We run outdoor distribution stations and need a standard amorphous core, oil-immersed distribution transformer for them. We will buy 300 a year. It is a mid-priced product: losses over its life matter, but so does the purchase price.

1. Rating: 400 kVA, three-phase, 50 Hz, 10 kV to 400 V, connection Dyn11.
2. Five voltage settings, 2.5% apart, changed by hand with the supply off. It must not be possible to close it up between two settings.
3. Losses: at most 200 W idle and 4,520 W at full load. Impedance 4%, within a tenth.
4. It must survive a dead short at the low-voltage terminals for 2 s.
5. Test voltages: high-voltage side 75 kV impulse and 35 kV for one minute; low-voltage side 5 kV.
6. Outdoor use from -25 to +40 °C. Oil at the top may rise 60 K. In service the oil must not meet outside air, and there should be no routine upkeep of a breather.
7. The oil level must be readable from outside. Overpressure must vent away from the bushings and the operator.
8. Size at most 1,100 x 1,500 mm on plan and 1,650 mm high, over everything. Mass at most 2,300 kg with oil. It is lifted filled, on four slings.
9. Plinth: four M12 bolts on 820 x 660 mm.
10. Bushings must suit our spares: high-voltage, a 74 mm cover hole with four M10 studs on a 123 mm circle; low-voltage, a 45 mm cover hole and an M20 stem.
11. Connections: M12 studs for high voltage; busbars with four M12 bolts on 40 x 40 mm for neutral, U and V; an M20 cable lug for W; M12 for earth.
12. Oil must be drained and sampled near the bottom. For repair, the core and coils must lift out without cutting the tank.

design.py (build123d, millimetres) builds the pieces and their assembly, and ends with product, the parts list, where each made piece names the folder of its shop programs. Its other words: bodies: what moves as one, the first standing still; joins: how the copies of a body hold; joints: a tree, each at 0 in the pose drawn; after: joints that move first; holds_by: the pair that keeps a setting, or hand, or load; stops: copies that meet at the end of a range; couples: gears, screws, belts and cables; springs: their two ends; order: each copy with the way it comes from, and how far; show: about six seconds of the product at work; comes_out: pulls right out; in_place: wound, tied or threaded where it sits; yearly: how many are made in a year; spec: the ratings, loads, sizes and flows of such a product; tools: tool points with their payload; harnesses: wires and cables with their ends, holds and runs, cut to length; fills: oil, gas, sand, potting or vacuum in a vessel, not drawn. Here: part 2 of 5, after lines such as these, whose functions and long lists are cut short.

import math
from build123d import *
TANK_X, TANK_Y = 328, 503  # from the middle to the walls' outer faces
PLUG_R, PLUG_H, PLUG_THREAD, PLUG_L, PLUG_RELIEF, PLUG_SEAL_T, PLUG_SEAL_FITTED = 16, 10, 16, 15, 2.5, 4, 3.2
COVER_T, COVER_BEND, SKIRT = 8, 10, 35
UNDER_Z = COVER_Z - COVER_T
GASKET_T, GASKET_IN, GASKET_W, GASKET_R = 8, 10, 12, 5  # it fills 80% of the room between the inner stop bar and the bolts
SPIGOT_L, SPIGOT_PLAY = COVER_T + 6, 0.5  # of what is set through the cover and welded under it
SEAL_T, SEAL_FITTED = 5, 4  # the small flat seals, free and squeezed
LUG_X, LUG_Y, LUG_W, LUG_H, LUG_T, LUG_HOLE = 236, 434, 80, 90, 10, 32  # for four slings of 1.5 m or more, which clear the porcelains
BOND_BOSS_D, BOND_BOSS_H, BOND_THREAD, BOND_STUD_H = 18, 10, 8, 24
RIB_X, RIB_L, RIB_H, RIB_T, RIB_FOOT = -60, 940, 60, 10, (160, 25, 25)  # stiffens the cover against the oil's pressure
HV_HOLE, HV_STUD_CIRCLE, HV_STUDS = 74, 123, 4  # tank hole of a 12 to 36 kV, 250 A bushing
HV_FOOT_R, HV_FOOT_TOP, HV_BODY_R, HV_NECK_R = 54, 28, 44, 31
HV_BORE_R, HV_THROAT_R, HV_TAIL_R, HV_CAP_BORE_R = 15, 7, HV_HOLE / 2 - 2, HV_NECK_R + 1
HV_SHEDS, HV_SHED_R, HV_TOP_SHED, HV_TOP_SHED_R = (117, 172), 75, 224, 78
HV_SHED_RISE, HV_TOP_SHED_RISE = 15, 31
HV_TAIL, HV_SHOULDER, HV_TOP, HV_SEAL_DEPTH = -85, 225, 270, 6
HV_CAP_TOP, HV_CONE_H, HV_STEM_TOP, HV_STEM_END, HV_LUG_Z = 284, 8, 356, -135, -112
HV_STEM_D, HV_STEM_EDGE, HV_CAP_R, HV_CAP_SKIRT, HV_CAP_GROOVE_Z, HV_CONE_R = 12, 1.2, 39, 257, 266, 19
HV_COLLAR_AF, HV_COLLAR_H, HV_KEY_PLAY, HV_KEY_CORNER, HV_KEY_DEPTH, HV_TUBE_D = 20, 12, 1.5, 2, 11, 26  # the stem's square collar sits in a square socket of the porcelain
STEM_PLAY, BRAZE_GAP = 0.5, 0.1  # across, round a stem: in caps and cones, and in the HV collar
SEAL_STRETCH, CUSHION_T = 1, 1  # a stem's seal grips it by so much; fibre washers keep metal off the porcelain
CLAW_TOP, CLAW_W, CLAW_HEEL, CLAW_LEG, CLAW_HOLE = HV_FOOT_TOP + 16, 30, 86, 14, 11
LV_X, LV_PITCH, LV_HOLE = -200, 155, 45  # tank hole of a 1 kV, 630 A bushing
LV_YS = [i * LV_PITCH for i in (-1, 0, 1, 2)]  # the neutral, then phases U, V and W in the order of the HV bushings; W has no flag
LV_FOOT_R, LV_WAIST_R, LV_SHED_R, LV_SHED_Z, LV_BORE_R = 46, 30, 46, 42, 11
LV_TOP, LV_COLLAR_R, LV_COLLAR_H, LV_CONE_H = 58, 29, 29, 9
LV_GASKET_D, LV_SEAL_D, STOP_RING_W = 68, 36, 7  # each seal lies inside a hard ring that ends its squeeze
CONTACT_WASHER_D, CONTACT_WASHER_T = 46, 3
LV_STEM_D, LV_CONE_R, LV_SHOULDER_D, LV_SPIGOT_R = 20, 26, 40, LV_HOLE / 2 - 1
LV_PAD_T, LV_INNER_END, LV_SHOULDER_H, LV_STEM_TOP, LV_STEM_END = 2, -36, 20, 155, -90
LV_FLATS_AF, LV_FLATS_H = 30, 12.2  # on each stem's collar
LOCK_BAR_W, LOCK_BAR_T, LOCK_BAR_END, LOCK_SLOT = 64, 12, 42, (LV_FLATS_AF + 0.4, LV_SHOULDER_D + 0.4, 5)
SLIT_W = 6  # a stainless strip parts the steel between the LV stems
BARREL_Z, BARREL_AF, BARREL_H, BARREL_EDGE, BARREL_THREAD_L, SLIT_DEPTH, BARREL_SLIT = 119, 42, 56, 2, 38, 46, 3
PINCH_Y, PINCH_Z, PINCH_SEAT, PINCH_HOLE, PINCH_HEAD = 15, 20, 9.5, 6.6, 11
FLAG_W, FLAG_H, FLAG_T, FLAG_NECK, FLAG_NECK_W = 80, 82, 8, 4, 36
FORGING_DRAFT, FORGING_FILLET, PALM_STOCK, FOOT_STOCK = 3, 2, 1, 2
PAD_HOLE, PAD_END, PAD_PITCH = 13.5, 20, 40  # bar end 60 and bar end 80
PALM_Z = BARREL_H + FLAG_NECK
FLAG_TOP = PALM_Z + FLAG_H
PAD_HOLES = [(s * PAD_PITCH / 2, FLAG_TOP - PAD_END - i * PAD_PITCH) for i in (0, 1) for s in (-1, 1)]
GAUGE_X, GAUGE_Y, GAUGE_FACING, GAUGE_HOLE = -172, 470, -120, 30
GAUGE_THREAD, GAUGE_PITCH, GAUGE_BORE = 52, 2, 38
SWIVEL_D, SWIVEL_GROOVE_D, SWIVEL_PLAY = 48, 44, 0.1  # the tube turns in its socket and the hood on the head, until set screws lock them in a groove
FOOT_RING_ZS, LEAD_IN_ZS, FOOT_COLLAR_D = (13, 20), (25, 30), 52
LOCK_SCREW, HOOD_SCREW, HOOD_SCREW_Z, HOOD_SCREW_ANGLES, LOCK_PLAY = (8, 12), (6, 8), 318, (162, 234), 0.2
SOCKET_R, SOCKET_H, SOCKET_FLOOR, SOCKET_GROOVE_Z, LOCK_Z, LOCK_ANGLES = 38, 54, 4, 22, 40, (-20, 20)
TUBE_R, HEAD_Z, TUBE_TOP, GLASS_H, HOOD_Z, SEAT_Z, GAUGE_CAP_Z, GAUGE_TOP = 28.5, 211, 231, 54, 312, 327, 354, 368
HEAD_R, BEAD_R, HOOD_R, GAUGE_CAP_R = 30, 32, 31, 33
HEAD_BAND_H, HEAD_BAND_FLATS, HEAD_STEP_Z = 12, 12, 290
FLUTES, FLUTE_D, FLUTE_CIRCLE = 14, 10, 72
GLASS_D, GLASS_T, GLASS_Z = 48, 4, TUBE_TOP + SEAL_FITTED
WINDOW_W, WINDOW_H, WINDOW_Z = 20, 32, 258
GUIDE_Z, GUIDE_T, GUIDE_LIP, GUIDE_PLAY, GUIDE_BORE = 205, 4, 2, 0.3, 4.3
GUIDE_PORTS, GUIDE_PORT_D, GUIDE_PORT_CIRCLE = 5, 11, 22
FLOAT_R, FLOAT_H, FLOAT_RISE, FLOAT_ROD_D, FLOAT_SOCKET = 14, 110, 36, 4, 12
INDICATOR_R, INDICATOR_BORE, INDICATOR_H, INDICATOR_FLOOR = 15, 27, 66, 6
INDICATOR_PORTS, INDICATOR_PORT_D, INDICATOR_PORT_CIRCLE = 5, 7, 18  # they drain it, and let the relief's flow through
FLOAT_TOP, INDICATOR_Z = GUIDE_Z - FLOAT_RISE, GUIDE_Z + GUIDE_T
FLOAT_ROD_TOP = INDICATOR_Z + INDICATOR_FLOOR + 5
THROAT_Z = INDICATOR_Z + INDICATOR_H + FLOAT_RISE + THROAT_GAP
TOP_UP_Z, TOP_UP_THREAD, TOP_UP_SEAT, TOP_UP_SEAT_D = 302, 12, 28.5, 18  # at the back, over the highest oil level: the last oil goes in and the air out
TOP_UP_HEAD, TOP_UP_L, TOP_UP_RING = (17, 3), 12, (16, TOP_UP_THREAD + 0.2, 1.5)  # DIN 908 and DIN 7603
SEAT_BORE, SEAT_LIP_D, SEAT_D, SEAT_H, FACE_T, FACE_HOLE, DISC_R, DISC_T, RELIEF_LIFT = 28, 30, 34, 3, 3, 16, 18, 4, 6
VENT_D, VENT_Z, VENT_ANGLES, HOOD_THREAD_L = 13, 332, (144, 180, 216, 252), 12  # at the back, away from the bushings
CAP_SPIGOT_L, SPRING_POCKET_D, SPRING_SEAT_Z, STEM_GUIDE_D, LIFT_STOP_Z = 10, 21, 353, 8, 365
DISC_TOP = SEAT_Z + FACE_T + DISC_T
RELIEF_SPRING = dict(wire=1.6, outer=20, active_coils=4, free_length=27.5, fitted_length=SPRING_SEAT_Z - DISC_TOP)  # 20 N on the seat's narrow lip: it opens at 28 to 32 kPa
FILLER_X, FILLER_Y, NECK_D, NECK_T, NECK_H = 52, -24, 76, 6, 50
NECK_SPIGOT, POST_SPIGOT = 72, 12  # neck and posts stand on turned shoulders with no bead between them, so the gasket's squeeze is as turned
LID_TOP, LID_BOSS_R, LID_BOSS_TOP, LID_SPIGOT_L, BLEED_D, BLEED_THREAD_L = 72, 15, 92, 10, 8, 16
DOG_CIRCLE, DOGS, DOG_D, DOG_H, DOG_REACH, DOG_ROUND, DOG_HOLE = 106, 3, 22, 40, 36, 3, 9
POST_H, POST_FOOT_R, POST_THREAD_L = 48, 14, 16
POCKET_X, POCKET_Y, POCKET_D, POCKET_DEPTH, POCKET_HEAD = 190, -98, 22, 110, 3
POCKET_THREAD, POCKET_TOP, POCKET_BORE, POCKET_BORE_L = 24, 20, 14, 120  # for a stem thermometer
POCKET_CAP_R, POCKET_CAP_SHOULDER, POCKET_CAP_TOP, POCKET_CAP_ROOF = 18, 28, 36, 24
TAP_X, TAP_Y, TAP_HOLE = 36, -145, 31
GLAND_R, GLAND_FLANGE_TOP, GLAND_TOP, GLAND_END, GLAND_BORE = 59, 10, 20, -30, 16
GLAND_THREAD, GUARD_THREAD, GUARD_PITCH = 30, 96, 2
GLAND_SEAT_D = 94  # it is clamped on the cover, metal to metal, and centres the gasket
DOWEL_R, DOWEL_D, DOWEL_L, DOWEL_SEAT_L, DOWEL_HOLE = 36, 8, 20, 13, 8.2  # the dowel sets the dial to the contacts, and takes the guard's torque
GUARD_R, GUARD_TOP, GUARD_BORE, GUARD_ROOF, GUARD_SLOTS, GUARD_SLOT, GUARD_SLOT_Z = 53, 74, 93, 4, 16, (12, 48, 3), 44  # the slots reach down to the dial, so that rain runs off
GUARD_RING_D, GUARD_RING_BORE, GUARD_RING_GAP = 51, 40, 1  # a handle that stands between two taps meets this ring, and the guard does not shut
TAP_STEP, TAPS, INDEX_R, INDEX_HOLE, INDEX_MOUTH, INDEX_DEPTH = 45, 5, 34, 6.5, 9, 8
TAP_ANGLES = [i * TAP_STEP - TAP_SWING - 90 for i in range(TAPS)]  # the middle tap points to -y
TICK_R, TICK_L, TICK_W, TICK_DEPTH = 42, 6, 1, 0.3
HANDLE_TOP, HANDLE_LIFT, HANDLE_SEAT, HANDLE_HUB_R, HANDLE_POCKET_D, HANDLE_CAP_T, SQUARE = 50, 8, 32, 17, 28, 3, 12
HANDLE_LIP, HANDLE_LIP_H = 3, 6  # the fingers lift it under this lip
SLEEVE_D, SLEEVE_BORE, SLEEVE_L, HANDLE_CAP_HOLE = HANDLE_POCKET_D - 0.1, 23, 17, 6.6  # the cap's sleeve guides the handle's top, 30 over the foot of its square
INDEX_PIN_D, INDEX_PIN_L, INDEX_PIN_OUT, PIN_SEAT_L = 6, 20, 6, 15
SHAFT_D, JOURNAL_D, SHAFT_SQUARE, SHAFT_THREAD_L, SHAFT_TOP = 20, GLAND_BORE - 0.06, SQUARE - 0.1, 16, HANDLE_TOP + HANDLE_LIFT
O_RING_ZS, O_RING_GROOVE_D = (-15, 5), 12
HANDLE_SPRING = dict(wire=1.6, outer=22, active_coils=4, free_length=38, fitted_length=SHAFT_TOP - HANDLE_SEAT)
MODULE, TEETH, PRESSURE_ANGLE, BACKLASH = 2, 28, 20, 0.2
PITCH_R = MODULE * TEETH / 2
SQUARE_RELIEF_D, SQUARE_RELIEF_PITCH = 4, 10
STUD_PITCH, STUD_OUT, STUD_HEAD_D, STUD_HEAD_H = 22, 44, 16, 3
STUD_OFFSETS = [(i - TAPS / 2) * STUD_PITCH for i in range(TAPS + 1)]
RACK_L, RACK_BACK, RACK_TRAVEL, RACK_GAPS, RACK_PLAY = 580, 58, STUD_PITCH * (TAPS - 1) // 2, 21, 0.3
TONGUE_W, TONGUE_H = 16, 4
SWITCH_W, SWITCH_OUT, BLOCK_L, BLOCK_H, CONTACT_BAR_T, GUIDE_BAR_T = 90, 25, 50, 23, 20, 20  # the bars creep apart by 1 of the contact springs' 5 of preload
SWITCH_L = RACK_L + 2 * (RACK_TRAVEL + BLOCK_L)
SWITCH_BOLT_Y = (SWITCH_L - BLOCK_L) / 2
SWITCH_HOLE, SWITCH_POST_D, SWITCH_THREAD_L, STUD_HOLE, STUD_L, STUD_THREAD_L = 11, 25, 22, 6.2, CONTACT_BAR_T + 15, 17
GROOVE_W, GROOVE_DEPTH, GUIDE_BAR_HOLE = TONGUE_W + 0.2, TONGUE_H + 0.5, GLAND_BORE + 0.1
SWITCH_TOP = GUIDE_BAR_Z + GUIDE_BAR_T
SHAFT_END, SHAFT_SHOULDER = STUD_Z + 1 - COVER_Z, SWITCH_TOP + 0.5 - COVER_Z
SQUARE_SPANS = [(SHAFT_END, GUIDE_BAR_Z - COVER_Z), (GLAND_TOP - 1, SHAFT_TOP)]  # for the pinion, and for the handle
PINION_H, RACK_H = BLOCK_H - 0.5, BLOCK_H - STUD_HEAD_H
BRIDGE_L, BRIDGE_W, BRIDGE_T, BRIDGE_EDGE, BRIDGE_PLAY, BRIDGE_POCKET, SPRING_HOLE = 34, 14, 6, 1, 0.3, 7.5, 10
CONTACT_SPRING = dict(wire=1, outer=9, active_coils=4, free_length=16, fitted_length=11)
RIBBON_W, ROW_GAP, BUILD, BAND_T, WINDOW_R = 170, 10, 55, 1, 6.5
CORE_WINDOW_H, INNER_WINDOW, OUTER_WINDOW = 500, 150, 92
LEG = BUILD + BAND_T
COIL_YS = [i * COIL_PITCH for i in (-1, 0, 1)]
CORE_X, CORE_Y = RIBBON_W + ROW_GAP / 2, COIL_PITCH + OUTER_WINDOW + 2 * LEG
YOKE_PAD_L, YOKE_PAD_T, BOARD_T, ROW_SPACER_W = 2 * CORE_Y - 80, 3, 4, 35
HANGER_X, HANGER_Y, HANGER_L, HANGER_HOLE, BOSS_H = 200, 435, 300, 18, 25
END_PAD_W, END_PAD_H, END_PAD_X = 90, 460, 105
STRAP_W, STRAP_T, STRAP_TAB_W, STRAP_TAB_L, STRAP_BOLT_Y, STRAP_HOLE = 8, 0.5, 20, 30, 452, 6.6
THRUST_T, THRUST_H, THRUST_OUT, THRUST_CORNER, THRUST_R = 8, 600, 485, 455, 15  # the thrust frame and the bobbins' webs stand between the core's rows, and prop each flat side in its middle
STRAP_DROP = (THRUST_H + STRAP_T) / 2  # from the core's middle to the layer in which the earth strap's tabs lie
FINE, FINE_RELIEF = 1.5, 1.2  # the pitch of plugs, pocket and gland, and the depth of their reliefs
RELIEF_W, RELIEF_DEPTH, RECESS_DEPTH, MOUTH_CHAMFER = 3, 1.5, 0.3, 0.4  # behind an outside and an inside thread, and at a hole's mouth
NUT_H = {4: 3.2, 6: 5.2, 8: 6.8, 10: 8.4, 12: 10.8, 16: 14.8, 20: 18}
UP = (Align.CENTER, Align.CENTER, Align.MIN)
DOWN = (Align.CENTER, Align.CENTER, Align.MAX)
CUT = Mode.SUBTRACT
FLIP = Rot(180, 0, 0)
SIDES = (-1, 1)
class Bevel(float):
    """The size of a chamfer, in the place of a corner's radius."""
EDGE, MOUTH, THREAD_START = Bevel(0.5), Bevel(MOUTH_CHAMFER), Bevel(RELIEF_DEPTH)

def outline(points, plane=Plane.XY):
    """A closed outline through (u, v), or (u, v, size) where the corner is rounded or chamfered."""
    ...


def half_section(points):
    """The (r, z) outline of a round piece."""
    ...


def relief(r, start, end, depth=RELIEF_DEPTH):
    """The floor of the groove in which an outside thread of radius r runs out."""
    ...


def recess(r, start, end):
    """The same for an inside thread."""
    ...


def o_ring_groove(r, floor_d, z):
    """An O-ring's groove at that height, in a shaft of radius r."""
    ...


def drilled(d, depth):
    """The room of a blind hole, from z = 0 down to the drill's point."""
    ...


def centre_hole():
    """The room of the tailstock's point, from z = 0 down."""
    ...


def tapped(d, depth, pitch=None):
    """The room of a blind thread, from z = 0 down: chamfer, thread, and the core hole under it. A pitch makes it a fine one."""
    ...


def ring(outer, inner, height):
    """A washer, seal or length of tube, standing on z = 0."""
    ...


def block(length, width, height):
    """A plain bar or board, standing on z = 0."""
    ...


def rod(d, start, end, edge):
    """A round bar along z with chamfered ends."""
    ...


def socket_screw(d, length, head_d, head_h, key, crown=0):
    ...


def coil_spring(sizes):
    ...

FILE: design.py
def make_cover_gasket():
    """It runs inside the bolts; the inner stop bars centre it, and keep it out of the tank."""
    with BuildPart() as p:
        with BuildSketch():
            for out, mode in ((GASKET_W, Mode.ADD), (0, CUT)):
                RectangleRounded(2 * (TANK_X + GASKET_IN + out), 2 * (TANK_Y + GASKET_IN + out), GASKET_R + out, mode=mode)
        extrude(amount=GASKET_T)
    return p.part


def make_cover_rib():
    """A flat bar on edge under the cover; its ends taper to the height of their feet."""
    half, end = RIB_L / 2, RIB_FOOT[2]
    with BuildPart() as p:
        extrude(outline([(-half, 0), (-half, -end), (2 * RIB_H - half, -RIB_H), (half - 2 * RIB_H, -RIB_H), (half, -end), (half, 0)], Plane.YZ), RIB_T / 2, both=True)
    return p.part


def make_rib_foot():
    """Lies across an end of the cover's rib, and spreads its load to three bolts."""
    return block(*RIB_FOOT)


def make_flux_break():
    return block(SLIT_W, LV_PITCH - LV_HOLE, COVER_T)


def make_lifting_lug():
    with BuildPart() as p:
        with BuildSketch(Plane.YZ):
            Rectangle(LUG_W, LUG_H - LUG_W / 2, align=(Align.CENTER, Align.MIN))
            with Locations((0, LUG_H - LUG_W / 2)):
                Circle(LUG_W / 2)
                Circle(LUG_HOLE / 2, mode=CUT)
        extrude(amount=LUG_T / 2, both=True)
    return p.part


def make_earth_stud():
    """A weld boss whose bare face takes a ring terminal."""
    boss, thread, start = BOND_BOSS_D / 2, BOND_THREAD / 2, BOND_BOSS_H + RELIEF_W
    with BuildPart() as p:
        revolve(half_section([(0, 0), (boss, 0), (boss, BOND_BOSS_H, EDGE), *relief(thread, BOND_BOSS_H, start, 1), (thread, start),
                              (thread, BOND_STUD_H, Bevel(1)), (0, BOND_STUD_H)]), Axis.Z)
    return p.part


def make_hanger_boss():
    return ring(30, 16, BOSS_H)  # tapped M16


def make_switch_post():
    with BuildPart() as p:
        Cylinder(SWITCH_POST_D / 2, UNDER_Z - SWITCH_TOP, align=UP)
        with Locations(FLIP):
            add(tapped(10, SWITCH_THREAD_L), mode=CUT)
    return p.part


# ---------------------------------------------------------------- filler and thermometer pocket
def make_filler_neck():
    r, bore, spigot = NECK_D / 2, NECK_D / 2 - NECK_T, NECK_SPIGOT / 2
    with BuildPart() as p:
        revolve(half_section([(bore, -SPIGOT_L), (spigot, -SPIGOT_L, EDGE), (spigot, 0), (r, 0), (r, NECK_H), (bore, NECK_H)]), Axis.Z)
    return p.part


def make_filler_gasket():
    return ring(NECK_D - 1, NECK_D - 2 * NECK_T, SEAL_T)


def make_filler_lid():
    """The works fill the tank here, under vacuum. It lies under the oil level, so it is opened only with the gauge drained."""
    seat, spigot, rim = NECK_H + SEAL_FITTED, NECK_D / 2 - NECK_T - 0.5, NECK_D / 2
    with BuildPart() as p:
        revolve(half_section([(0, seat - LID_SPIGOT_L), (spigot, seat - LID_SPIGOT_L, Bevel(1)), (spigot, seat), (rim, seat), (rim, LID_TOP, 6), (LID_BOSS_R, LID_TOP),
                              (LID_BOSS_R, LID_BOSS_TOP, EDGE), (0, LID_BOSS_TOP)]), Axis.Z)
        with Locations((0, 0, LID_BOSS_TOP)):
            add(tapped(PLUG_THREAD, BLEED_THREAD_L, FINE), mode=CUT)
            Hole(BLEED_D / 2)
    return p.part


def make_filler_post():
    r, spigot = DOG_D / 2, POST_SPIGOT / 2
    with BuildPart() as p:
        revolve(half_section([(0, -SPIGOT_L), (spigot, -SPIGOT_L, EDGE), (spigot, 0), (POST_FOOT_R, 0), (POST_FOOT_R, 4), (r, 4 + POST_FOOT_R - r),
                              (r, POST_H, EDGE), (0, POST_H)]), Axis.Z)
        with Locations((0, 0, POST_H)):
            add(tapped(8, POST_THREAD_L), mode=CUT)
    return p.part


def make_filler_dog():
    """Stands on its post; its arm holds the lid down on the gasket."""
    under = LID_TOP - POST_H
    with BuildPart() as p:
        Cylinder(DOG_D / 2, under, align=UP)
        with BuildSketch(Plane.XY.offset(under)):
            with Locations(((DOG_D / 2 - DOG_REACH) / 2, 0)):
                SlotOverall(DOG_REACH + DOG_D / 2, DOG_D)
        extrude(amount=DOG_H - under)
        fillet(p.edges().group_by(Axis.Z)[-1], DOG_ROUND)
        Hole(DOG_HOLE / 2)
    return p.part


def make_thermometer_pocket():
    r, flange, thread, start = POCKET_D / 2, POCKET_CAP_R - 1, POCKET_THREAD / 2, POCKET_HEAD + RELIEF_W
    with BuildPart() as p:
        revolve(half_section([(0, -POCKET_DEPTH), (r, -POCKET_DEPTH, 4), (r, 0), (flange, 0), (flange, POCKET_HEAD),
                              *relief(thread, POCKET_HEAD, start, FINE_RELIEF), (thread, start), (thread, POCKET_TOP, Bevel(1)), (0, POCKET_TOP)]), Axis.Z)
        with Locations((0, 0, POCKET_TOP)):
            add(drilled(POCKET_BORE, POCKET_BORE_L), mode=CUT)
        with Locations(up(-POCKET_DEPTH) * FLIP):
            add(centre_hole(), mode=CUT)
    return p.part


def make_pocket_cap():
    thread, end = POCKET_THREAD / 2, POCKET_CAP_ROOF - RELIEF_W
    with BuildPart() as p:
        revolve(half_section([(thread, POCKET_HEAD, MOUTH), (POCKET_CAP_R, POCKET_HEAD, EDGE), (POCKET_CAP_R, POCKET_CAP_SHOULDER, 3), (thread, POCKET_CAP_SHOULDER),
                              (thread, POCKET_CAP_TOP, 3), (0, POCKET_CAP_TOP), (0, POCKET_CAP_ROOF), *recess(thread, POCKET_CAP_ROOF, end), (thread, end)]), Axis.Z)
    return p.part


# ================================================================ HV bushing
def shed(z, r, rise, neck):
    """The outline of a shed, from below: its underside falls to a drip edge, and its crowned top rises to the neck."""
    return [(HV_BODY_R, z + 3, 5), (r, z - 5, 2.5), (r, z + 3, 4), ((r + neck) / 2, z + 3 + rise / 2, 60), (neck, z + rise, 4)]


def make_hv_porcelain():
    """Its bore fills with the tank, under vacuum; the socket at the bore's end keeps the stem from turning."""
    tail, seat, top, shoulder = HV_TAIL_R, HV_TOP - HV_SEAL_DEPTH, HV_TOP - CUSHION_T, HV_SHOULDER + CUSHION_T
    profile = [(HV_BORE_R, HV_TAIL), (28, HV_TAIL, 4), (tail, -25), (tail, SEAL_FITTED), (HV_FOOT_R, SEAL_FITTED, 3), (HV_FOOT_R, HV_FOOT_TOP, 3), (HV_BODY_R, HV_FOOT_TOP, 1.5)]
    for z in HV_SHEDS:
        profile += shed(z, HV_SHED_R, HV_SHED_RISE, HV_BODY_R)
    profile += shed(HV_TOP_SHED, HV_TOP_SHED_R, HV_TOP_SHED_RISE, HV_NECK_R)
    profile += [(HV_NECK_R, top, 2), (HV_BORE_R, top), (HV_BORE_R, seat), (HV_THROAT_R, seat), (HV_THROAT_R, shoulder - HV_KEY_DEPTH), (HV_BORE_R, shoulder - HV_KEY_DEPTH)]
    with BuildPart() as p:
        revolve(half_section(profile), Axis.Z)
        with BuildSketch(Plane.XY.offset(shoulder)):
            RectangleRounded(HV_COLLAR_AF + HV_KEY_PLAY, HV_COLLAR_AF + HV_KEY_PLAY, HV_KEY_CORNER)
        extrude(amount=-HV_KEY_DEPTH, mode=CUT)
    return p.part


def make_hv_gasket():
    return ring(2 * HV_FOOT_R, HV_HOLE - 2, SEAL_T)


def make_hv_stem():
    return rod(HV_STEM_D, HV_STEM_END, HV_STEM_TOP, HV_STEM_EDGE)  # stud M12 at both ends


def stem_square(bore, height):
    with BuildPart() as p:
        Box(HV_COLLAR_AF, HV_COLLAR_AF, height, align=UP)
        Hole(bore / 2)
    return p.part


def make_hv_stem_collar():
    """Brazed on the stem, it holds the porcelain from the oil's side and takes the torque of the nuts."""
    return stem_square(HV_STEM_D + BRAZE_GAP, HV_COLLAR_H)


def make_hv_collar_washer():
    return stem_square(HV_STEM_D + STEM_PLAY, CUSHION_T)


def make_hv_cap_washer():
    return ring(2 * HV_CAP_BORE_R - STEM_PLAY, 2 * HV_BORE_R, CUSHION_T)  # the cap's skirt centres it


def make_hv_stem_tube():
    """Wound paper between collar and nut: it centres the stem and insulates it where it passes the cover."""
    return ring(HV_TUBE_D, HV_STEM_D + STEM_PLAY, HV_SHOULDER - HV_COLLAR_H - HV_LUG_Z - NUT_H[HV_STEM_D])


def make_hv_stem_seal():
    return ring(24, HV_STEM_D - SEAL_STRETCH, GASKET_T)


def make_hv_cap():
    hole, bore, skirt, groove = (HV_STEM_D + STEM_PLAY) / 2, HV_CAP_BORE_R, HV_CAP_R - 2, HV_CAP_GROOVE_Z
    with BuildPart() as p:
        revolve(half_section([(hole, HV_TOP), (bore, HV_TOP), (bore, HV_CAP_SKIRT), (skirt, HV_CAP_SKIRT, 3), (skirt, groove - 1, 1), *relief(skirt, groove - 1, groove + 1),
                              (HV_CAP_R, groove + 1, 1.5), (HV_CAP_R, HV_CAP_TOP - 3, 7), (HV_CONE_R + 2, HV_CAP_TOP), (hole, HV_CAP_TOP)]), Axis.Z)
    return p.part


def thrust_cone(stem, foot_r, rim, top_r, height):
    """Spreads the force of a stem's nut."""
    hole = (stem + STEM_PLAY) / 2
    with BuildPart() as p:
        revolve(half_section([(hole, 0), (foot_r, 0), (foot_r, rim), (top_r, height), (hole, height)]), Axis.Z)
    return p.part


def make_hv_thrust_cone():
    return thrust_cone(HV_STEM_D, HV_CONE_R, 2, 13, HV_CONE_H)


def claw_section():
    """Its toe bears on the porcelain's foot and its heel on the cover; x counts from the bushing's axis."""
    toe = HV_BODY_R + 2
    return [(toe, HV_FOOT_TOP), (CLAW_HEEL - CLAW_LEG, HV_FOOT_TOP, 14), (CLAW_HEEL - CLAW_LEG, 0), (CLAW_HEEL - 2, 0), (CLAW_HEEL, CLAW_TOP, 8), (toe, CLAW_TOP, 3)]


def make_claw():
    with BuildPart() as p:
        extrude(outline(claw_section(), Plane.XZ), CLAW_W / 2, both=True)
        with Locations((HV_STUD_CIRCLE / 2, 0)):
            Hole(CLAW_HOLE / 2)
    return p.part


# ================================================================ LV bushing
def make_lv_porcelain():
    spigot = LV_SPIGOT_R
    foot = [(LV_FOOT_R, SEAL_FITTED, 2), (LV_FOOT_R, 16, 9), (LV_WAIST_R, 26, 9)]
    rim = [(LV_WAIST_R, LV_SHED_Z + 1, 5), (LV_SHED_R, LV_SHED_Z, 3), (LV_SHED_R, LV_SHED_Z + 7, 5)]
    with BuildPart() as p:
        revolve(half_section([(LV_BORE_R, -20), (spigot, -20, 2), (spigot, SEAL_FITTED), *foot, *rim, (LV_COLLAR_R, LV_TOP), (LV_BORE_R, LV_TOP)]), Axis.Z)
    return p.part


def make_lv_gasket():
    return ring(LV_GASKET_D, LV_HOLE - 1, SEAL_T)


def make_lv_stem_seal():
    return ring(LV_SEAL_D, LV_STEM_D - SEAL_STRETCH, SEAL_T)


def stop_ring(r):
    """Takes the nut's force and the cable's pull past the rubber."""
    return ring(2 * r, 2 * (r - STOP_RING_W), SEAL_FITTED)


def make_lv_foot_ring():
    return stop_ring(LV_FOOT_R)


def make_lv_collar_ring():
    return stop_ring(LV_COLLAR_R)


def make_lv_collar():
    with BuildPart() as p:
        revolve(half_section([(LV_BORE_R, 0), (LV_COLLAR_R, 0, 1.5), (LV_COLLAR_R, LV_COLLAR_H, 3), (LV_BORE_R, LV_COLLAR_H)]), Axis.Z)
    return p.part


def make_lv_thrust_cone():
    return thrust_cone(LV_STEM_D, LV_CONE_R, 3, 23, LV_CONE_H)


def make_lv_contact_washer():
    return ring(CONTACT_WASHER_D, LV_STEM_D + STEM_PLAY, CONTACT_WASHER_T)


def make_lv_inner_pad():
    return ring(72, LV_HOLE - 1, LV_PAD_T)


def make_lv_inner_porcelain():
    top, socket = -COVER_T - LV_PAD_T, LV_SPIGOT_R + 2
    with BuildPart() as p:
        revolve(half_section([(LV_BORE_R, LV_INNER_END), (30, LV_INNER_END, 5), (36, top, 2), (socket, top), (socket, -24, 2), (LV_BORE_R, -24)]), Axis.Z)
    return p.part


def make_lv_stem():
    return rod(LV_STEM_D, LV_STEM_END, LV_STEM_TOP, 1.5)  # M20 at both ends


def make_lv_stem_collar():
    """Tapped M20 and fixed on the stem, it holds the porcelain from the oil's side; its two flats stand in the lock bar."""
    r, bore = LV_SHOULDER_D / 2, LV_STEM_D / 2
    with BuildPart() as p:
        revolve(half_section([(bore, 0), (r, 0, EDGE), (r, LV_SHOULDER_H, EDGE), (bore, LV_SHOULDER_H)]), Axis.Z)
        with Locations(*[(s * (LV_FLATS_AF + r) / 2, 0, LV_SHOULDER_H) for s in SIDES]):
            Box(r, 2 * r, LV_FLATS_H, align=DOWN, mode=CUT)
    return p.part


def make_lv_lock_bar():
    """Keys all four collars: a spanner's or a cable's torque on one stem goes into the other three as a side force."""
    with BuildPart() as p:
        with BuildSketch():
            Rectangle(LOCK_BAR_W, LV_YS[-1] - LV_YS[0] + 2 * LOCK_BAR_END)
            with GridLocations(0, LV_PITCH, 1, len(LV_YS)):
                RectangleRounded(*LOCK_SLOT, mode=CUT)
        extrude(amount=LOCK_BAR_T)
    return p.part


def make_lv_fibre_washer():
    return ring(2 * LV_CONE_R, LV_STEM_D + STEM_PLAY, CUSHION_T)


def barrel(foot=0):
    with BuildPart() as p:
        with BuildSketch(Plane.XY.offset(foot)):
            RegularPolygon(BARREL_AF / 2, 8, major_radius=False, rotation=22.5)
        extrude(amount=BARREL_H - foot)
        chamfer(p.edges().group_by(Axis.Z)[-1], BARREL_EDGE)
    return p.part


def stem_clamp(blank):
    """Taps and slits a barrel, which two screws then pinch on the stem."""
    with BuildPart() as p:
        add(blank)
        with Locations(FLIP):
            add(tapped(LV_STEM_D, BARREL_THREAD_L), mode=CUT)
        Box(BARREL_SLIT, 2 * BARREL_AF, SLIT_DEPTH, align=UP, mode=CUT)
        for x, d, depth in ((0, 6, BARREL_AF), (0, PINCH_HOLE, -BARREL_AF), (-PINCH_SEAT, PINCH_HEAD, -BARREL_AF)):
            with BuildSketch(Plane.YZ.offset(x)):
                with Locations(*[(s * PINCH_Y, PINCH_Z) for s in SIDES]):
                    Circle(d / 2)
            extrude(amount=depth, mode=CUT)
    return p.part


def make_lug_clamp():
    """Phase W's lug goes on the stem, between the copper contact washer and this clamp's tinned foot; the pinch screws lock it."""
    return stem_clamp(barrel())


def drafted(points, half):
    """What a pair of dies forms from that (y, z) outline, so far to each side of their parting at x = 0."""
    with BuildPart() as p:
        extrude(outline(points), half)
        draft(p.faces() - p.faces().filter_by(Plane.XY), Plane.XY, FORGING_DRAFT)
        mirror(about=Plane.XY)
    return Plane.YZ * p.part


def flag_forging():
    """Barrel and palm; stock lies on the barrel's foot and on both faces of the palm."""
    r, neck, half, face = BARREL_AF / 2, FLAG_NECK_W / 2, FLAG_W / 2, FLAG_T / 2 + PALM_STOCK
    root, edge = BARREL_H - BARREL_EDGE, Bevel(BARREL_EDGE)
    with BuildPart() as p:
        add(drafted([(-r, -FOOT_STOCK), (r, -FOOT_STOCK), (r, BARREL_H, edge), (-r, BARREL_H, edge)], r))
        add(barrel(-FOOT_STOCK), mode=Mode.INTERSECT)
        add(drafted([(-neck, root), (neck, root), (neck, PALM_Z), (half, PALM_Z, 3), (half, FLAG_TOP, 3), (-half, FLAG_TOP, 3), (-half, PALM_Z, 3), (-neck, PALM_Z)], face))
        fillet([p.edges().filter_by(Axis.Y).sort_by_distance((s * face, 0, BARREL_H))[0] for s in SIDES], FORGING_FILLET)
    return p.part


def make_terminal_flag():
    with BuildPart() as p:
        add(stem_clamp(flag_forging()))
        split(bisect_by=Plane.XY)
        with Locations(*[(s * (FLAG_T + PALM_STOCK) / 2, 0, PALM_Z) for s in SIDES]):
            Box(PALM_STOCK, FLAG_W, FLAG_H, align=UP, mode=CUT)
        with BuildSketch(Plane.YZ):  # bar end 80
            with Locations(*PAD_HOLES):
                Circle(PAD_HOLE / 2)
        extrude(amount=FLAG_T, both=True, mode=CUT)
    return p.part


# ================================================================ oil gauge and relief valve; the window faces +x
def lock_groove(r, floor_d, z, screw):
    """The groove at that height, in a spigot of radius r, in which the set screws bear."""
    low, high = (z + s * (screw[0] + LOCK_PLAY) / 2 for s in SIDES)
    return [(r, low), (floor_d / 2, low), (floor_d / 2, high), (r, high)]

def make_gauge_socket():
    """The tube's O-rings pass the lock screws' holes in the wide bore, and are led into the narrow one."""
    hole, bore, collar, z, (low, high) = GAUGE_HOLE / 2, SWIVEL_D / 2, FOOT_COLLAR_D / 2, SOCKET_GROOVE_Z, LEAD_IN_ZS
    outside = [(SOCKET_R, 0), (SOCKET_R, z - 2), (SOCKET_R - 1.5, z, 0.5), (SOCKET_R, z + 2), (SOCKET_R, SOCKET_H, 3)]
    inside = [(collar, SOCKET_H, Bevel(1)), (collar, high), (bore, low), (bore, SOCKET_FLOOR), (hole, SOCKET_FLOOR), (hole, 0)]
    with BuildPart() as p:
        revolve(half_section(outside + inside), Axis.Z)
        with Locations(*[Rot(0, 0, a) * Pos(0, 0, LOCK_Z) * Rot(0, 90, 0) for a in LOCK_ANGLES]):
            Cylinder(LOCK_SCREW[0] / 2, SOCKET_R + 1, align=UP, mode=CUT)  # M8
    return p.part


def make_gauge_seal():
    return ring(GLASS_D, GAUGE_BORE, SEAL_T)


def make_gauge_tube():
    """Its foot seals on two O-rings at any bearing, so the window is aimed before the lock screws are set."""
    bore, thread, foot, step, start = GAUGE_BORE / 2, GAUGE_THREAD / 2, SOCKET_FLOOR + 1, LEAD_IN_ZS[1] + 1, HEAD_Z + RELIEF_W
    spigot, collar = (SWIVEL_D - SWIVEL_PLAY) / 2, (FOOT_COLLAR_D - SWIVEL_PLAY) / 2
    grooves = [point for z in FOOT_RING_ZS for point in o_ring_groove(spigot, SWIVEL_GROOVE_D, z)]
    outside = [(spigot, foot, Bevel(1)), *grooves, (spigot, step), (collar, step, EDGE), *lock_groove(collar, SWIVEL_D, LOCK_Z, LOCK_SCREW), (collar, SOCKET_H), (TUBE_R, SOCKET_H), (TUBE_R, HEAD_Z),
               *relief(thread, HEAD_Z, start), (thread, start), (thread, TUBE_TOP, THREAD_START)]
    inside = [(bore + GUIDE_LIP, TUBE_TOP), (bore + GUIDE_LIP, TUBE_TOP - GUIDE_T), (bore, TUBE_TOP - GUIDE_T), (bore, foot)]
    with BuildPart() as p:
        revolve(half_section(outside + inside), Axis.Z)
    return p.part


def head_flats():
    with BuildSketch() as s:
        RegularPolygon(HEAD_R + 0.2, HEAD_BAND_FLATS, major_radius=False, rotation=180 / HEAD_BAND_FLATS)
    return s.sketch


def make_gauge_head():
    """Clamps the sight glass between its seals; its top is the seat of the relief valve."""
    thread, bore, glass, roof = GAUGE_THREAD / 2, GAUGE_BORE / 2, GLASS_D / 2 + 0.5, GLASS_Z + GLASS_H + SEAL_FITTED
    band = [(HEAD_R + 1, HEAD_Z, 1), (HEAD_R + 1, HEAD_Z + HEAD_BAND_H), (HEAD_R - 0.5, HEAD_Z + HEAD_BAND_H + 1.5, 0.5), (HEAD_R, HEAD_Z + HEAD_BAND_H + 3.5)]
    step = [(HEAD_R, HEAD_STEP_Z - 1), (HEAD_R + 0.5, HEAD_STEP_Z), (HEAD_R + 0.5, HOOD_Z - 13)]
    beads = [(BEAD_R, HOOD_Z - 13, 1), (BEAD_R, HOOD_Z - 9, 1.5), (HEAD_R, HOOD_Z - 9), (HEAD_R, HOOD_Z - 4), (BEAD_R, HOOD_Z - 4, 1.5), (BEAD_R, HOOD_Z, 1)]
    spigot = (SWIVEL_D - SWIVEL_PLAY) / 2
    seat = [(spigot, HOOD_Z), *lock_groove(spigot, SWIVEL_GROOVE_D, HOOD_SCREW_Z, HOOD_SCREW), (spigot, SEAT_Z - SEAT_H, EDGE), (SEAT_D / 2, SEAT_Z - SEAT_H), (SEAT_LIP_D / 2, SEAT_Z)]
    inside = [(SEAT_BORE / 2, SEAT_Z), (SEAT_BORE / 2, THROAT_Z), (bore, THROAT_Z), (bore, roof), (glass, roof), (glass, TUBE_TOP + RELIEF_W),
              *recess(thread, TUBE_TOP + RELIEF_W, TUBE_TOP), (thread, TUBE_TOP), (thread, HEAD_Z, MOUTH)]
    with BuildPart() as p:
        revolve(half_section(band + step + beads + seat + inside), Axis.Z)
        with BuildSketch(Plane.XY.offset(HEAD_Z)):  # flats for a spanner
            Circle(BEAD_R)
            add(head_flats(), mode=CUT)
        extrude(amount=HEAD_BAND_H + 1.5, mode=CUT)
        with BuildSketch(Plane.YZ):
            with Locations((0, WINDOW_Z)):
                RectangleRounded(WINDOW_W, WINDOW_H, 3)
        extrude(amount=SOCKET_R, mode=CUT)
        with Locations(Pos(-TOP_UP_SEAT, 0, TOP_UP_Z) * Rot(0, -90, 0)):
            Cylinder(TOP_UP_SEAT_D / 2, BEAD_R, align=UP, mode=CUT)
            Cylinder(TOP_UP_THREAD / 2, TOP_UP_SEAT, align=DOWN, mode=CUT)  # M12 x 1.5
    return p.part


def make_top_up_plug():
    return socket_screw(TOP_UP_THREAD, TOP_UP_L, *TOP_UP_HEAD, 6, 0.5)


def make_top_up_ring():
    return ring(*TOP_UP_RING)


def make_sight_glass():
    return ring(GLASS_D, GLASS_D - 2 * GLASS_T, GLASS_H)


def make_float_guide():
    """A cup that hangs in the tube: it guides the rod, stops float and indicator, and lets gas by."""
    r, hole, lip = GAUGE_BORE / 2 - GUIDE_PLAY, GUIDE_BORE / 2, TUBE_TOP - GUIDE_T
    with BuildPart() as p:
        revolve(half_section([(hole, GUIDE_Z), (r, GUIDE_Z, EDGE), (r, lip), (r + GUIDE_LIP, lip), (r + GUIDE_LIP, TUBE_TOP), (r - GUIDE_LIP, TUBE_TOP),
                              (r - GUIDE_LIP, INDICATOR_Z), (hole, INDICATOR_Z)]), Axis.Z)
        with Locations((0, 0, GUIDE_Z)), PolarLocations(GUIDE_PORT_CIRCLE / 2, GUIDE_PORTS):
            Cylinder(GUIDE_PORT_D / 2, GUIDE_T, align=UP, mode=CUT)
    return p.part


def make_float():
    """Closed-cell nitrile foam; its cone leaves the guide's ports open at the top of its rise."""
    with BuildPart() as p:
        revolve(half_section([(0, -FLOAT_H), (FLOAT_R, -FLOAT_H, 5), (FLOAT_R, -10, 4), (FLOAT_R - 10, 0), (0, 0)]), Axis.Z)
        add(drilled(FLOAT_ROD_D, FLOAT_SOCKET), mode=CUT)
    return p.part


def make_float_rod():
    return rod(FLOAT_ROD_D, FLOAT_TOP - FLOAT_SOCKET, FLOAT_ROD_TOP, EDGE)


def make_level_indicator():
    """Two engraved rings part it into the zones high, normal and low, which pass the middle of the window."""
    r, bore, hole = INDICATOR_R, INDICATOR_BORE / 2, FLOAT_ROD_D / 2
    marks = [WINDOW_Z - INDICATOR_Z - FLOAT_RISE * share for share in (0.75, 0.25)]
    rings = [point for z in marks for point in ((r, z - 0.5), *relief(r, z - 0.5, z + 0.5, 0.3), (r, z + 0.5))]
    with BuildPart() as p:
        revolve(half_section([(hole, 0), (r, 0), *rings, (r, INDICATOR_H), (bore, INDICATOR_H), (bore, INDICATOR_FLOOR), (hole, INDICATOR_FLOOR)]), Axis.Z)
        with PolarLocations(INDICATOR_PORT_CIRCLE / 2, INDICATOR_PORTS):
            Cylinder(INDICATOR_PORT_D / 2, INDICATOR_FLOOR, align=UP, mode=CUT)
    return p.part


def make_relief_face():
    return ring(SEAT_D + 1, FACE_HOLE, FACE_T)


def make_relief_disc():
    under, stem, top = SEAT_Z + FACE_T, STEM_GUIDE_D / 2 - 0.1, LIFT_STOP_Z - RELIEF_LIFT
    with BuildPart() as p:
        revolve(half_section([(0, SEAT_Z), (FACE_HOLE / 2, SEAT_Z, EDGE), (FACE_HOLE / 2, under), (DISC_R, under), (DISC_R, DISC_TOP, EDGE), (stem, DISC_TOP), (stem, top, EDGE), (0, top)]), Axis.Z)
    return p.part


def make_relief_spring():
    return coil_spring(RELIEF_SPRING)


def make_relief_hood():
    """Turns on the head's spigot until its vents look away from the bushings; two set screws then hold it there, and down."""
    thread, bore, low, high = GAUGE_THREAD / 2, SWIVEL_D / 2, SEAT_Z - SEAT_H, GAUGE_CAP_Z - HOOD_THREAD_L
    with BuildPart() as p:
        revolve(half_section([(bore, HOOD_Z, MOUTH), (HOOD_R, HOOD_Z), (HOOD_R, GAUGE_CAP_Z), (thread, GAUGE_CAP_Z, MOUTH), (thread, high), *recess(thread, high, low), (bore, low)]), Axis.Z)
        with Locations(*[Rot(0, 0, a) * Pos(0, 0, HOOD_SCREW_Z) * Rot(0, 90, 0) for a in HOOD_SCREW_ANGLES]):
            Cylinder(HOOD_SCREW[0] / 2, SOCKET_R, align=UP, mode=CUT)  # M6
        with Locations(*[Rot(0, 0, a) * Pos(0, 0, VENT_Z) * Rot(0, 90, 0) for a in VENT_ANGLES]):
            Cylinder(VENT_D / 2, SOCKET_R, align=UP, mode=CUT)
    return p.part


def make_gauge_cap():
    """Seats the relief spring, guides the disc's stem and ends its lift."""
    z, thread, guide, pocket, end = GAUGE_CAP_Z, GAUGE_THREAD / 2, STEM_GUIDE_D / 2, SPRING_POCKET_D / 2, GAUGE_CAP_Z - CAP_SPIGOT_L
    with BuildPart() as p:
        revolve(half_section([(0, LIFT_STOP_Z), (guide, LIFT_STOP_Z), (guide, SPRING_SEAT_Z), (pocket, SPRING_SEAT_Z), (pocket, end), (thread, end, THREAD_START),
                              (thread, z - RELIEF_W), *relief(thread, z - RELIEF_W, z), (GAUGE_CAP_R, z), (GAUGE_CAP_R, GAUGE_TOP, 2), (0, GAUGE_TOP)]), Axis.Z)
        with Locations((0, 0, z)), PolarLocations(FLUTE_CIRCLE / 2, FLUTES):
            Cylinder(FLUTE_D / 2, GAUGE_TOP - z, align=UP, mode=CUT)
    return p.part


# ================================================================ off-circuit tap changer
def make_tap_gasket():
    return ring(2 * GLAND_R - 4, GLAND_SEAT_D, SEAL_T)


def make_tap_gland():
    """Bears and seals the shaft; its top is the dial, with an index hole and a tick for each tap."""
    bore, spigot, boss, start = GLAND_BORE / 2, GLAND_THREAD / 2, GUARD_THREAD / 2, GLAND_FLANGE_TOP + RELIEF_W
    with BuildPart() as p:
        revolve(half_section([(bore, GLAND_END + 2), (bore + 0.75, GLAND_END), (spigot, GLAND_END, Bevel(1)), (spigot, -RELIEF_W), *relief(spigot, -RELIEF_W, 0, FINE_RELIEF),
                              (GLAND_SEAT_D / 2, 0), (GLAND_SEAT_D / 2, SEAL_FITTED), (GLAND_R, SEAL_FITTED),
                              (GLAND_R, GLAND_FLANGE_TOP, 2), *relief(boss, GLAND_FLANGE_TOP, start), (boss, start), (boss, GLAND_TOP, THREAD_START), (bore, GLAND_TOP)]), Axis.Z)
        with Locations(*[up(GLAND_TOP) * Rot(0, 0, angle) for angle in TAP_ANGLES]), Locations((INDEX_R, 0)):
            add(drilled(INDEX_HOLE, INDEX_DEPTH), mode=CUT)
            Cone(0, INDEX_MOUTH / 2, INDEX_MOUTH / 2, align=DOWN, mode=CUT)
        with Locations(Pos(0, DOWEL_R) * FLIP):
            add(drilled(DOWEL_D, DOWEL_SEAT_L), mode=CUT)
            Cone(DOWEL_D / 2, DOWEL_D / 2 + MOUTH, MOUTH, align=DOWN, mode=CUT)
        with BuildSketch(Plane.XY.offset(GLAND_TOP)):
            with PolarLocations(TICK_R, TAPS, TAP_ANGLES[0], TAPS * TAP_STEP):
                SlotOverall(TICK_L, TICK_W)
        extrude(amount=-TICK_DEPTH, mode=CUT)
    return p.part


def make_tap_guard():
    thread, bore, roof, end = GUARD_THREAD / 2, GUARD_BORE / 2, GUARD_TOP - GUARD_ROOF, GLAND_TOP + 1
    with BuildPart() as p:
        revolve(half_section([(thread, GLAND_FLANGE_TOP, MOUTH), (GUARD_R, GLAND_FLANGE_TOP), (GUARD_R, GUARD_TOP, 3), (0, GUARD_TOP), (0, roof), (bore, roof),
                              (bore, end + RELIEF_W), *recess(thread, end + RELIEF_W, end), (thread, end)]), Axis.Z)
        with BuildSketch(Plane.XY.offset(roof)):
            Circle(GUARD_RING_D / 2)
            Circle(GUARD_RING_BORE / 2, mode=CUT)
        extrude(amount=HANDLE_TOP + GUARD_RING_GAP - roof)
        with BuildSketch(*[Plane.YZ.rotated((0, 0, i * 360 / GUARD_SLOTS)).offset(bore - 2) for i in range(GUARD_SLOTS)]):
            with Locations((0, GUARD_SLOT_Z)):
                RectangleRounded(*GUARD_SLOT)
        extrude(amount=GUARD_R, mode=CUT)
    return p.part


def make_tap_shaft():
    """Square at both ends, for handle and pinion; its thick middle stands between gland and guide bar."""
    r, thick = JOURNAL_D / 2, SHAFT_D / 2
    grooves = [point for z in O_RING_ZS for point in o_ring_groove(r, O_RING_GROOVE_D, z)]
    with BuildPart() as p:
        revolve(half_section([(0, SHAFT_END), (r, SHAFT_END, EDGE), (r, SHAFT_SHOULDER), (thick, SHAFT_SHOULDER), (thick, GLAND_END), (r, GLAND_END), *grooves,
                              (r, SHAFT_TOP, EDGE), (0, SHAFT_TOP)]), Axis.Z)
        for low, high in SQUARE_SPANS:
            with BuildSketch(Plane.XY.offset(low)):
                Circle(thick)
                Rectangle(SHAFT_SQUARE, SHAFT_SQUARE, mode=CUT)
            extrude(amount=high - low, mode=CUT)
        with Locations((0, 0, SHAFT_TOP)):
            add(tapped(6, SHAFT_THREAD_L), mode=CUT)
        with Locations(up(SHAFT_END) * FLIP):
            add(centre_hole(), mode=CUT)
    return p.part


def handle_outline(lip):
    """The hub and its two wings, which are wider by that lip on each side."""
    root, tip = 10 + lip, 7 + lip
    with BuildSketch() as s:
        add(outline([(-tip, -TICK_R, tip - 2), (tip, -TICK_R, tip - 2), (root, 0), (tip, 38, tip - 2), (-tip, 38, tip - 2), (-root, 0)]))
        Circle(HANDLE_HUB_R)
        fillet([v for v in s.vertices() if 5 < abs(v.Y) < 20], 6)
    return s.sketch


def make_tap_handle():
    """Its nose carries the index pin, and points to the tick of the tap that is set."""
    with BuildPart() as p:
        extrude(up(GLAND_TOP) * handle_outline(0), HANDLE_TOP - HANDLE_LIP_H - GLAND_TOP)
        extrude(up(HANDLE_TOP - HANDLE_LIP_H) * handle_outline(HANDLE_LIP), HANDLE_LIP_H)
        chamfer(p.edges().group_by(Axis.Z)[-1], EDGE)
        with Locations((0, 0, HANDLE_TOP)):
            Hole(HANDLE_POCKET_D / 2, HANDLE_TOP - HANDLE_SEAT)
            Box(SQUARE, SQUARE, HANDLE_TOP, align=DOWN, mode=CUT)
        with Locations(Pos(0, -INDEX_R, GLAND_TOP) * FLIP):
            add(drilled(INDEX_PIN_D, PIN_SEAT_L), mode=CUT)
            Cone(INDEX_PIN_D / 2, INDEX_PIN_D / 2 + MOUTH, MOUTH, align=DOWN, mode=CUT)
    return p.part


def make_handle_cap():
    """Ends the handle's lift; its sleeve holds the spring, and slides in the handle's pocket."""
    hole, bore, sleeve = HANDLE_CAP_HOLE / 2, SLEEVE_BORE / 2, SLEEVE_D / 2
    with BuildPart() as p:
        revolve(half_section([(hole, 0), (bore, 0), (bore, -SLEEVE_L), (sleeve, -SLEEVE_L, EDGE), (sleeve, 0), (HANDLE_HUB_R, 0), (HANDLE_HUB_R, HANDLE_CAP_T), (hole, HANDLE_CAP_T)]), Axis.Z)
    return p.part


def make_handle_spring():
    return coil_spring(HANDLE_SPRING)


def make_tap_pinion():
    angle = math.radians(PRESSURE_ANGLE)
    base, root, tip = PITCH_R * math.cos(angle), PITCH_R - 1.25 * MODULE, PITCH_R + MODULE
    half = (math.pi * MODULE / 2 - BACKLASH) / (2 * PITCH_R) + math.tan(angle) - angle

    def flank(r, side):
        roll = math.acos(min(base / r, 1))
        a = side * (half - math.tan(roll) + roll)
        return r * math.cos(a), r * math.sin(a)

    with BuildSketch() as tooth:
        with BuildLine():
            for side in SIDES:
                Spline(*[flank(base + (tip - base) * i / 5, side) for i in range(6)])
            Line(flank(tip, -1), flank(tip, 1))
            Polyline(flank(base, -1), flank(root - 1, -1), flank(root - 1, 1), flank(base, 1))
        make_face()
    with BuildPart() as p:
        with BuildSketch():
            Circle(root)
            with PolarLocations(0, TEETH):
                add(tooth.sketch)
            Rectangle(SQUARE, SQUARE, mode=CUT)
            with GridLocations(SQUARE_RELIEF_PITCH, SQUARE_RELIEF_PITCH, 2, 2):  # they clear the corners that an end mill leaves
                Circle(SQUARE_RELIEF_D / 2, mode=CUT)
        extrude(amount=PINION_H)
    return p.part


def make_tap_rack():
    """Carries the three bridges; x counts from the shaft, z from the studs' faces."""
    top, root, tip = RACK_H, PITCH_R + 1.25 * MODULE, PITCH_R - MODULE
    at_root, at_tip = ((math.pi * MODULE / 2 + BACKLASH) / 2 + (PITCH_R - x) * math.tan(math.radians(PRESSURE_ANGLE)) for x in (root, tip))
    left, right = STUD_OUT - TONGUE_W / 2, STUD_OUT + TONGUE_W / 2
    gap = outline([(tip, -at_tip), (root, -at_root), (root, at_root), (tip, at_tip)])
    with BuildPart() as p:
        extrude(outline([(tip, RACK_PLAY), (RACK_BACK, RACK_PLAY), (RACK_BACK, top), (right, top), (right, top + TONGUE_H), (left, top + TONGUE_H), (left, top), (tip, top)], Plane.XZ), RACK_L / 2, both=True)
        with BuildSketch():
            with Locations((0, TAP_Y)), GridLocations(0, math.pi * MODULE, 1, RACK_GAPS):
                add(gap)
        extrude(amount=top, mode=CUT)
        with BuildSketch():
            with Locations(*[(STUD_OUT, y) for y in COIL_YS]):
                SlotOverall(BRIDGE_L + BRIDGE_PLAY, BRIDGE_W + BRIDGE_PLAY, rotation=90)
        extrude(amount=BRIDGE_POCKET, mode=CUT)
        with Locations(*[(STUD_OUT, y) for y in COIL_YS]):
            Cylinder(SPRING_HOLE / 2, BRIDGE_T + CONTACT_SPRING["fitted_length"], align=UP, mode=CUT)
    return p.part


def make_contact_bridge():
    with BuildPart() as p:
        with BuildSketch():
            SlotOverall(BRIDGE_L, BRIDGE_W, rotation=90)
        extrude(amount=BRIDGE_T)
        chamfer(p.edges().group_by(Axis.Z)[0], BRIDGE_EDGE)
    return p.part


def make_contact_spring():
    return coil_spring(CONTACT_SPRING)


def make_tap_stud():
    r = STUD_HEAD_D / 2
    with BuildPart() as p:
        revolve(half_section([(0, -STUD_L), (3, -STUD_L, Bevel(0.6)), (3, 0), (r, 0), (r, STUD_HEAD_H, Bevel(BRIDGE_EDGE)), (0, STUD_HEAD_H)]), Axis.Z)
    return p.part


def switch_bar(thickness):
    with BuildPart() as p:
        with Locations((SWITCH_OUT, 0)):
            Box(SWITCH_W, SWITCH_L, thickness, align=UP)
        with GridLocations(0, 2 * SWITCH_BOLT_Y, 1, 2):
            Hole(SWITCH_HOLE / 2)
    return p.part


def make_contact_bar():
    with BuildPart() as p:
        add(switch_bar(CONTACT_BAR_T))
        with Locations(*[(STUD_OUT, y + dy) for y in COIL_YS for dy in STUD_OFFSETS]):
            Hole(STUD_HOLE / 2)
    return p.part


def make_guide_bar():
    with BuildPart() as p:
        add(switch_bar(GUIDE_BAR_T))
        with Locations((STUD_OUT, 0)):
            Box(GROOVE_W, SWITCH_L, GROOVE_DEPTH, align=UP, mode=CUT)
        with Locations((0, TAP_Y)):
            Hole(GUIDE_BAR_HOLE / 2)
    return p.part


def make_switch_block():
    with BuildPart() as p:
        with Locations((SWITCH_OUT, 0)):
            Box(SWITCH_W, BLOCK_L, BLOCK_H, align=UP)
        with Locations((STUD_OUT, 0, BLOCK_H)):
            Box(TONGUE_W, BLOCK_L, TONGUE_H, align=UP)
        Hole(SWITCH_HOLE / 2)
    return p.part


# ================================================================ core
def core_ring(window, start, end):
    """What lies from start to end outside a core window; the ribbon's width is along x. The lapped joint of its lower yoke is drawn shut."""
    with BuildPart() as p:
        with BuildSketch(Plane.YZ):
            RectangleRounded(window + 2 * end, CORE_WINDOW_H + 2 * end, WINDOW_R + end)
            RectangleRounded(window + 2 * start, CORE_WINDOW_H + 2 * start, WINDOW_R + start, mode=CUT)
        extrude(amount=RIBBON_W / 2, both=True)
    return p.part


def core_loop(window):
    """The ribbon; a tab of the earth strap is laid between its layers from the -x edge, as the joint is closed."""
    with BuildPart() as p:
        add(core_ring(window, 0, BUILD))
        with Locations((-RIBBON_W / 2, 0, -STRAP_DROP)):
            Box(2 * STRAP_TAB_L, STRAP_TAB_W, STRAP_T, mode=CUT)
    return p.part


def make_inner_core_loop():
    return core_loop(INNER_WINDOW)


def make_outer_core_loop():
    return core_loop(OUTER_WINDOW)


def make_inner_loop_liner():
    return core_ring(INNER_WINDOW, -BAND_T, 0)


def make_outer_loop_liner():
    return core_ring(OUTER_WINDOW, -BAND_T, 0)


def make_inner_loop_band():
    return core_ring(INNER_WINDOW, BUILD, LEG)


def make_outer_loop_band():
    return core_ring(OUTER_WINDOW, BUILD, LEG)


def make_yoke_pad():
    return block(2 * CORE_X, YOKE_PAD_L, YOKE_PAD_T)


def make_row_spacer():
    """Lies on each face of the thrust frame, and keeps it off the edges of the yokes and the outer legs."""
    with BuildPart() as p:
        with BuildSketch(Plane.YZ):
            for out, mode in (((BUILD + ROW_SPACER_W) / 2, Mode.ADD), ((BUILD - ROW_SPACER_W) / 2, CUT)):
                RectangleRounded(2 * (CORE_Y - LEG + out), CORE_WINDOW_H + 2 * out, WINDOW_R + out, mode=mode)
        extrude(amount=(ROW_GAP - THRUST_T) / 2)
    return p.part


def make_end_pad():
    return block(END_PAD_W, BOARD_T, END_PAD_H)
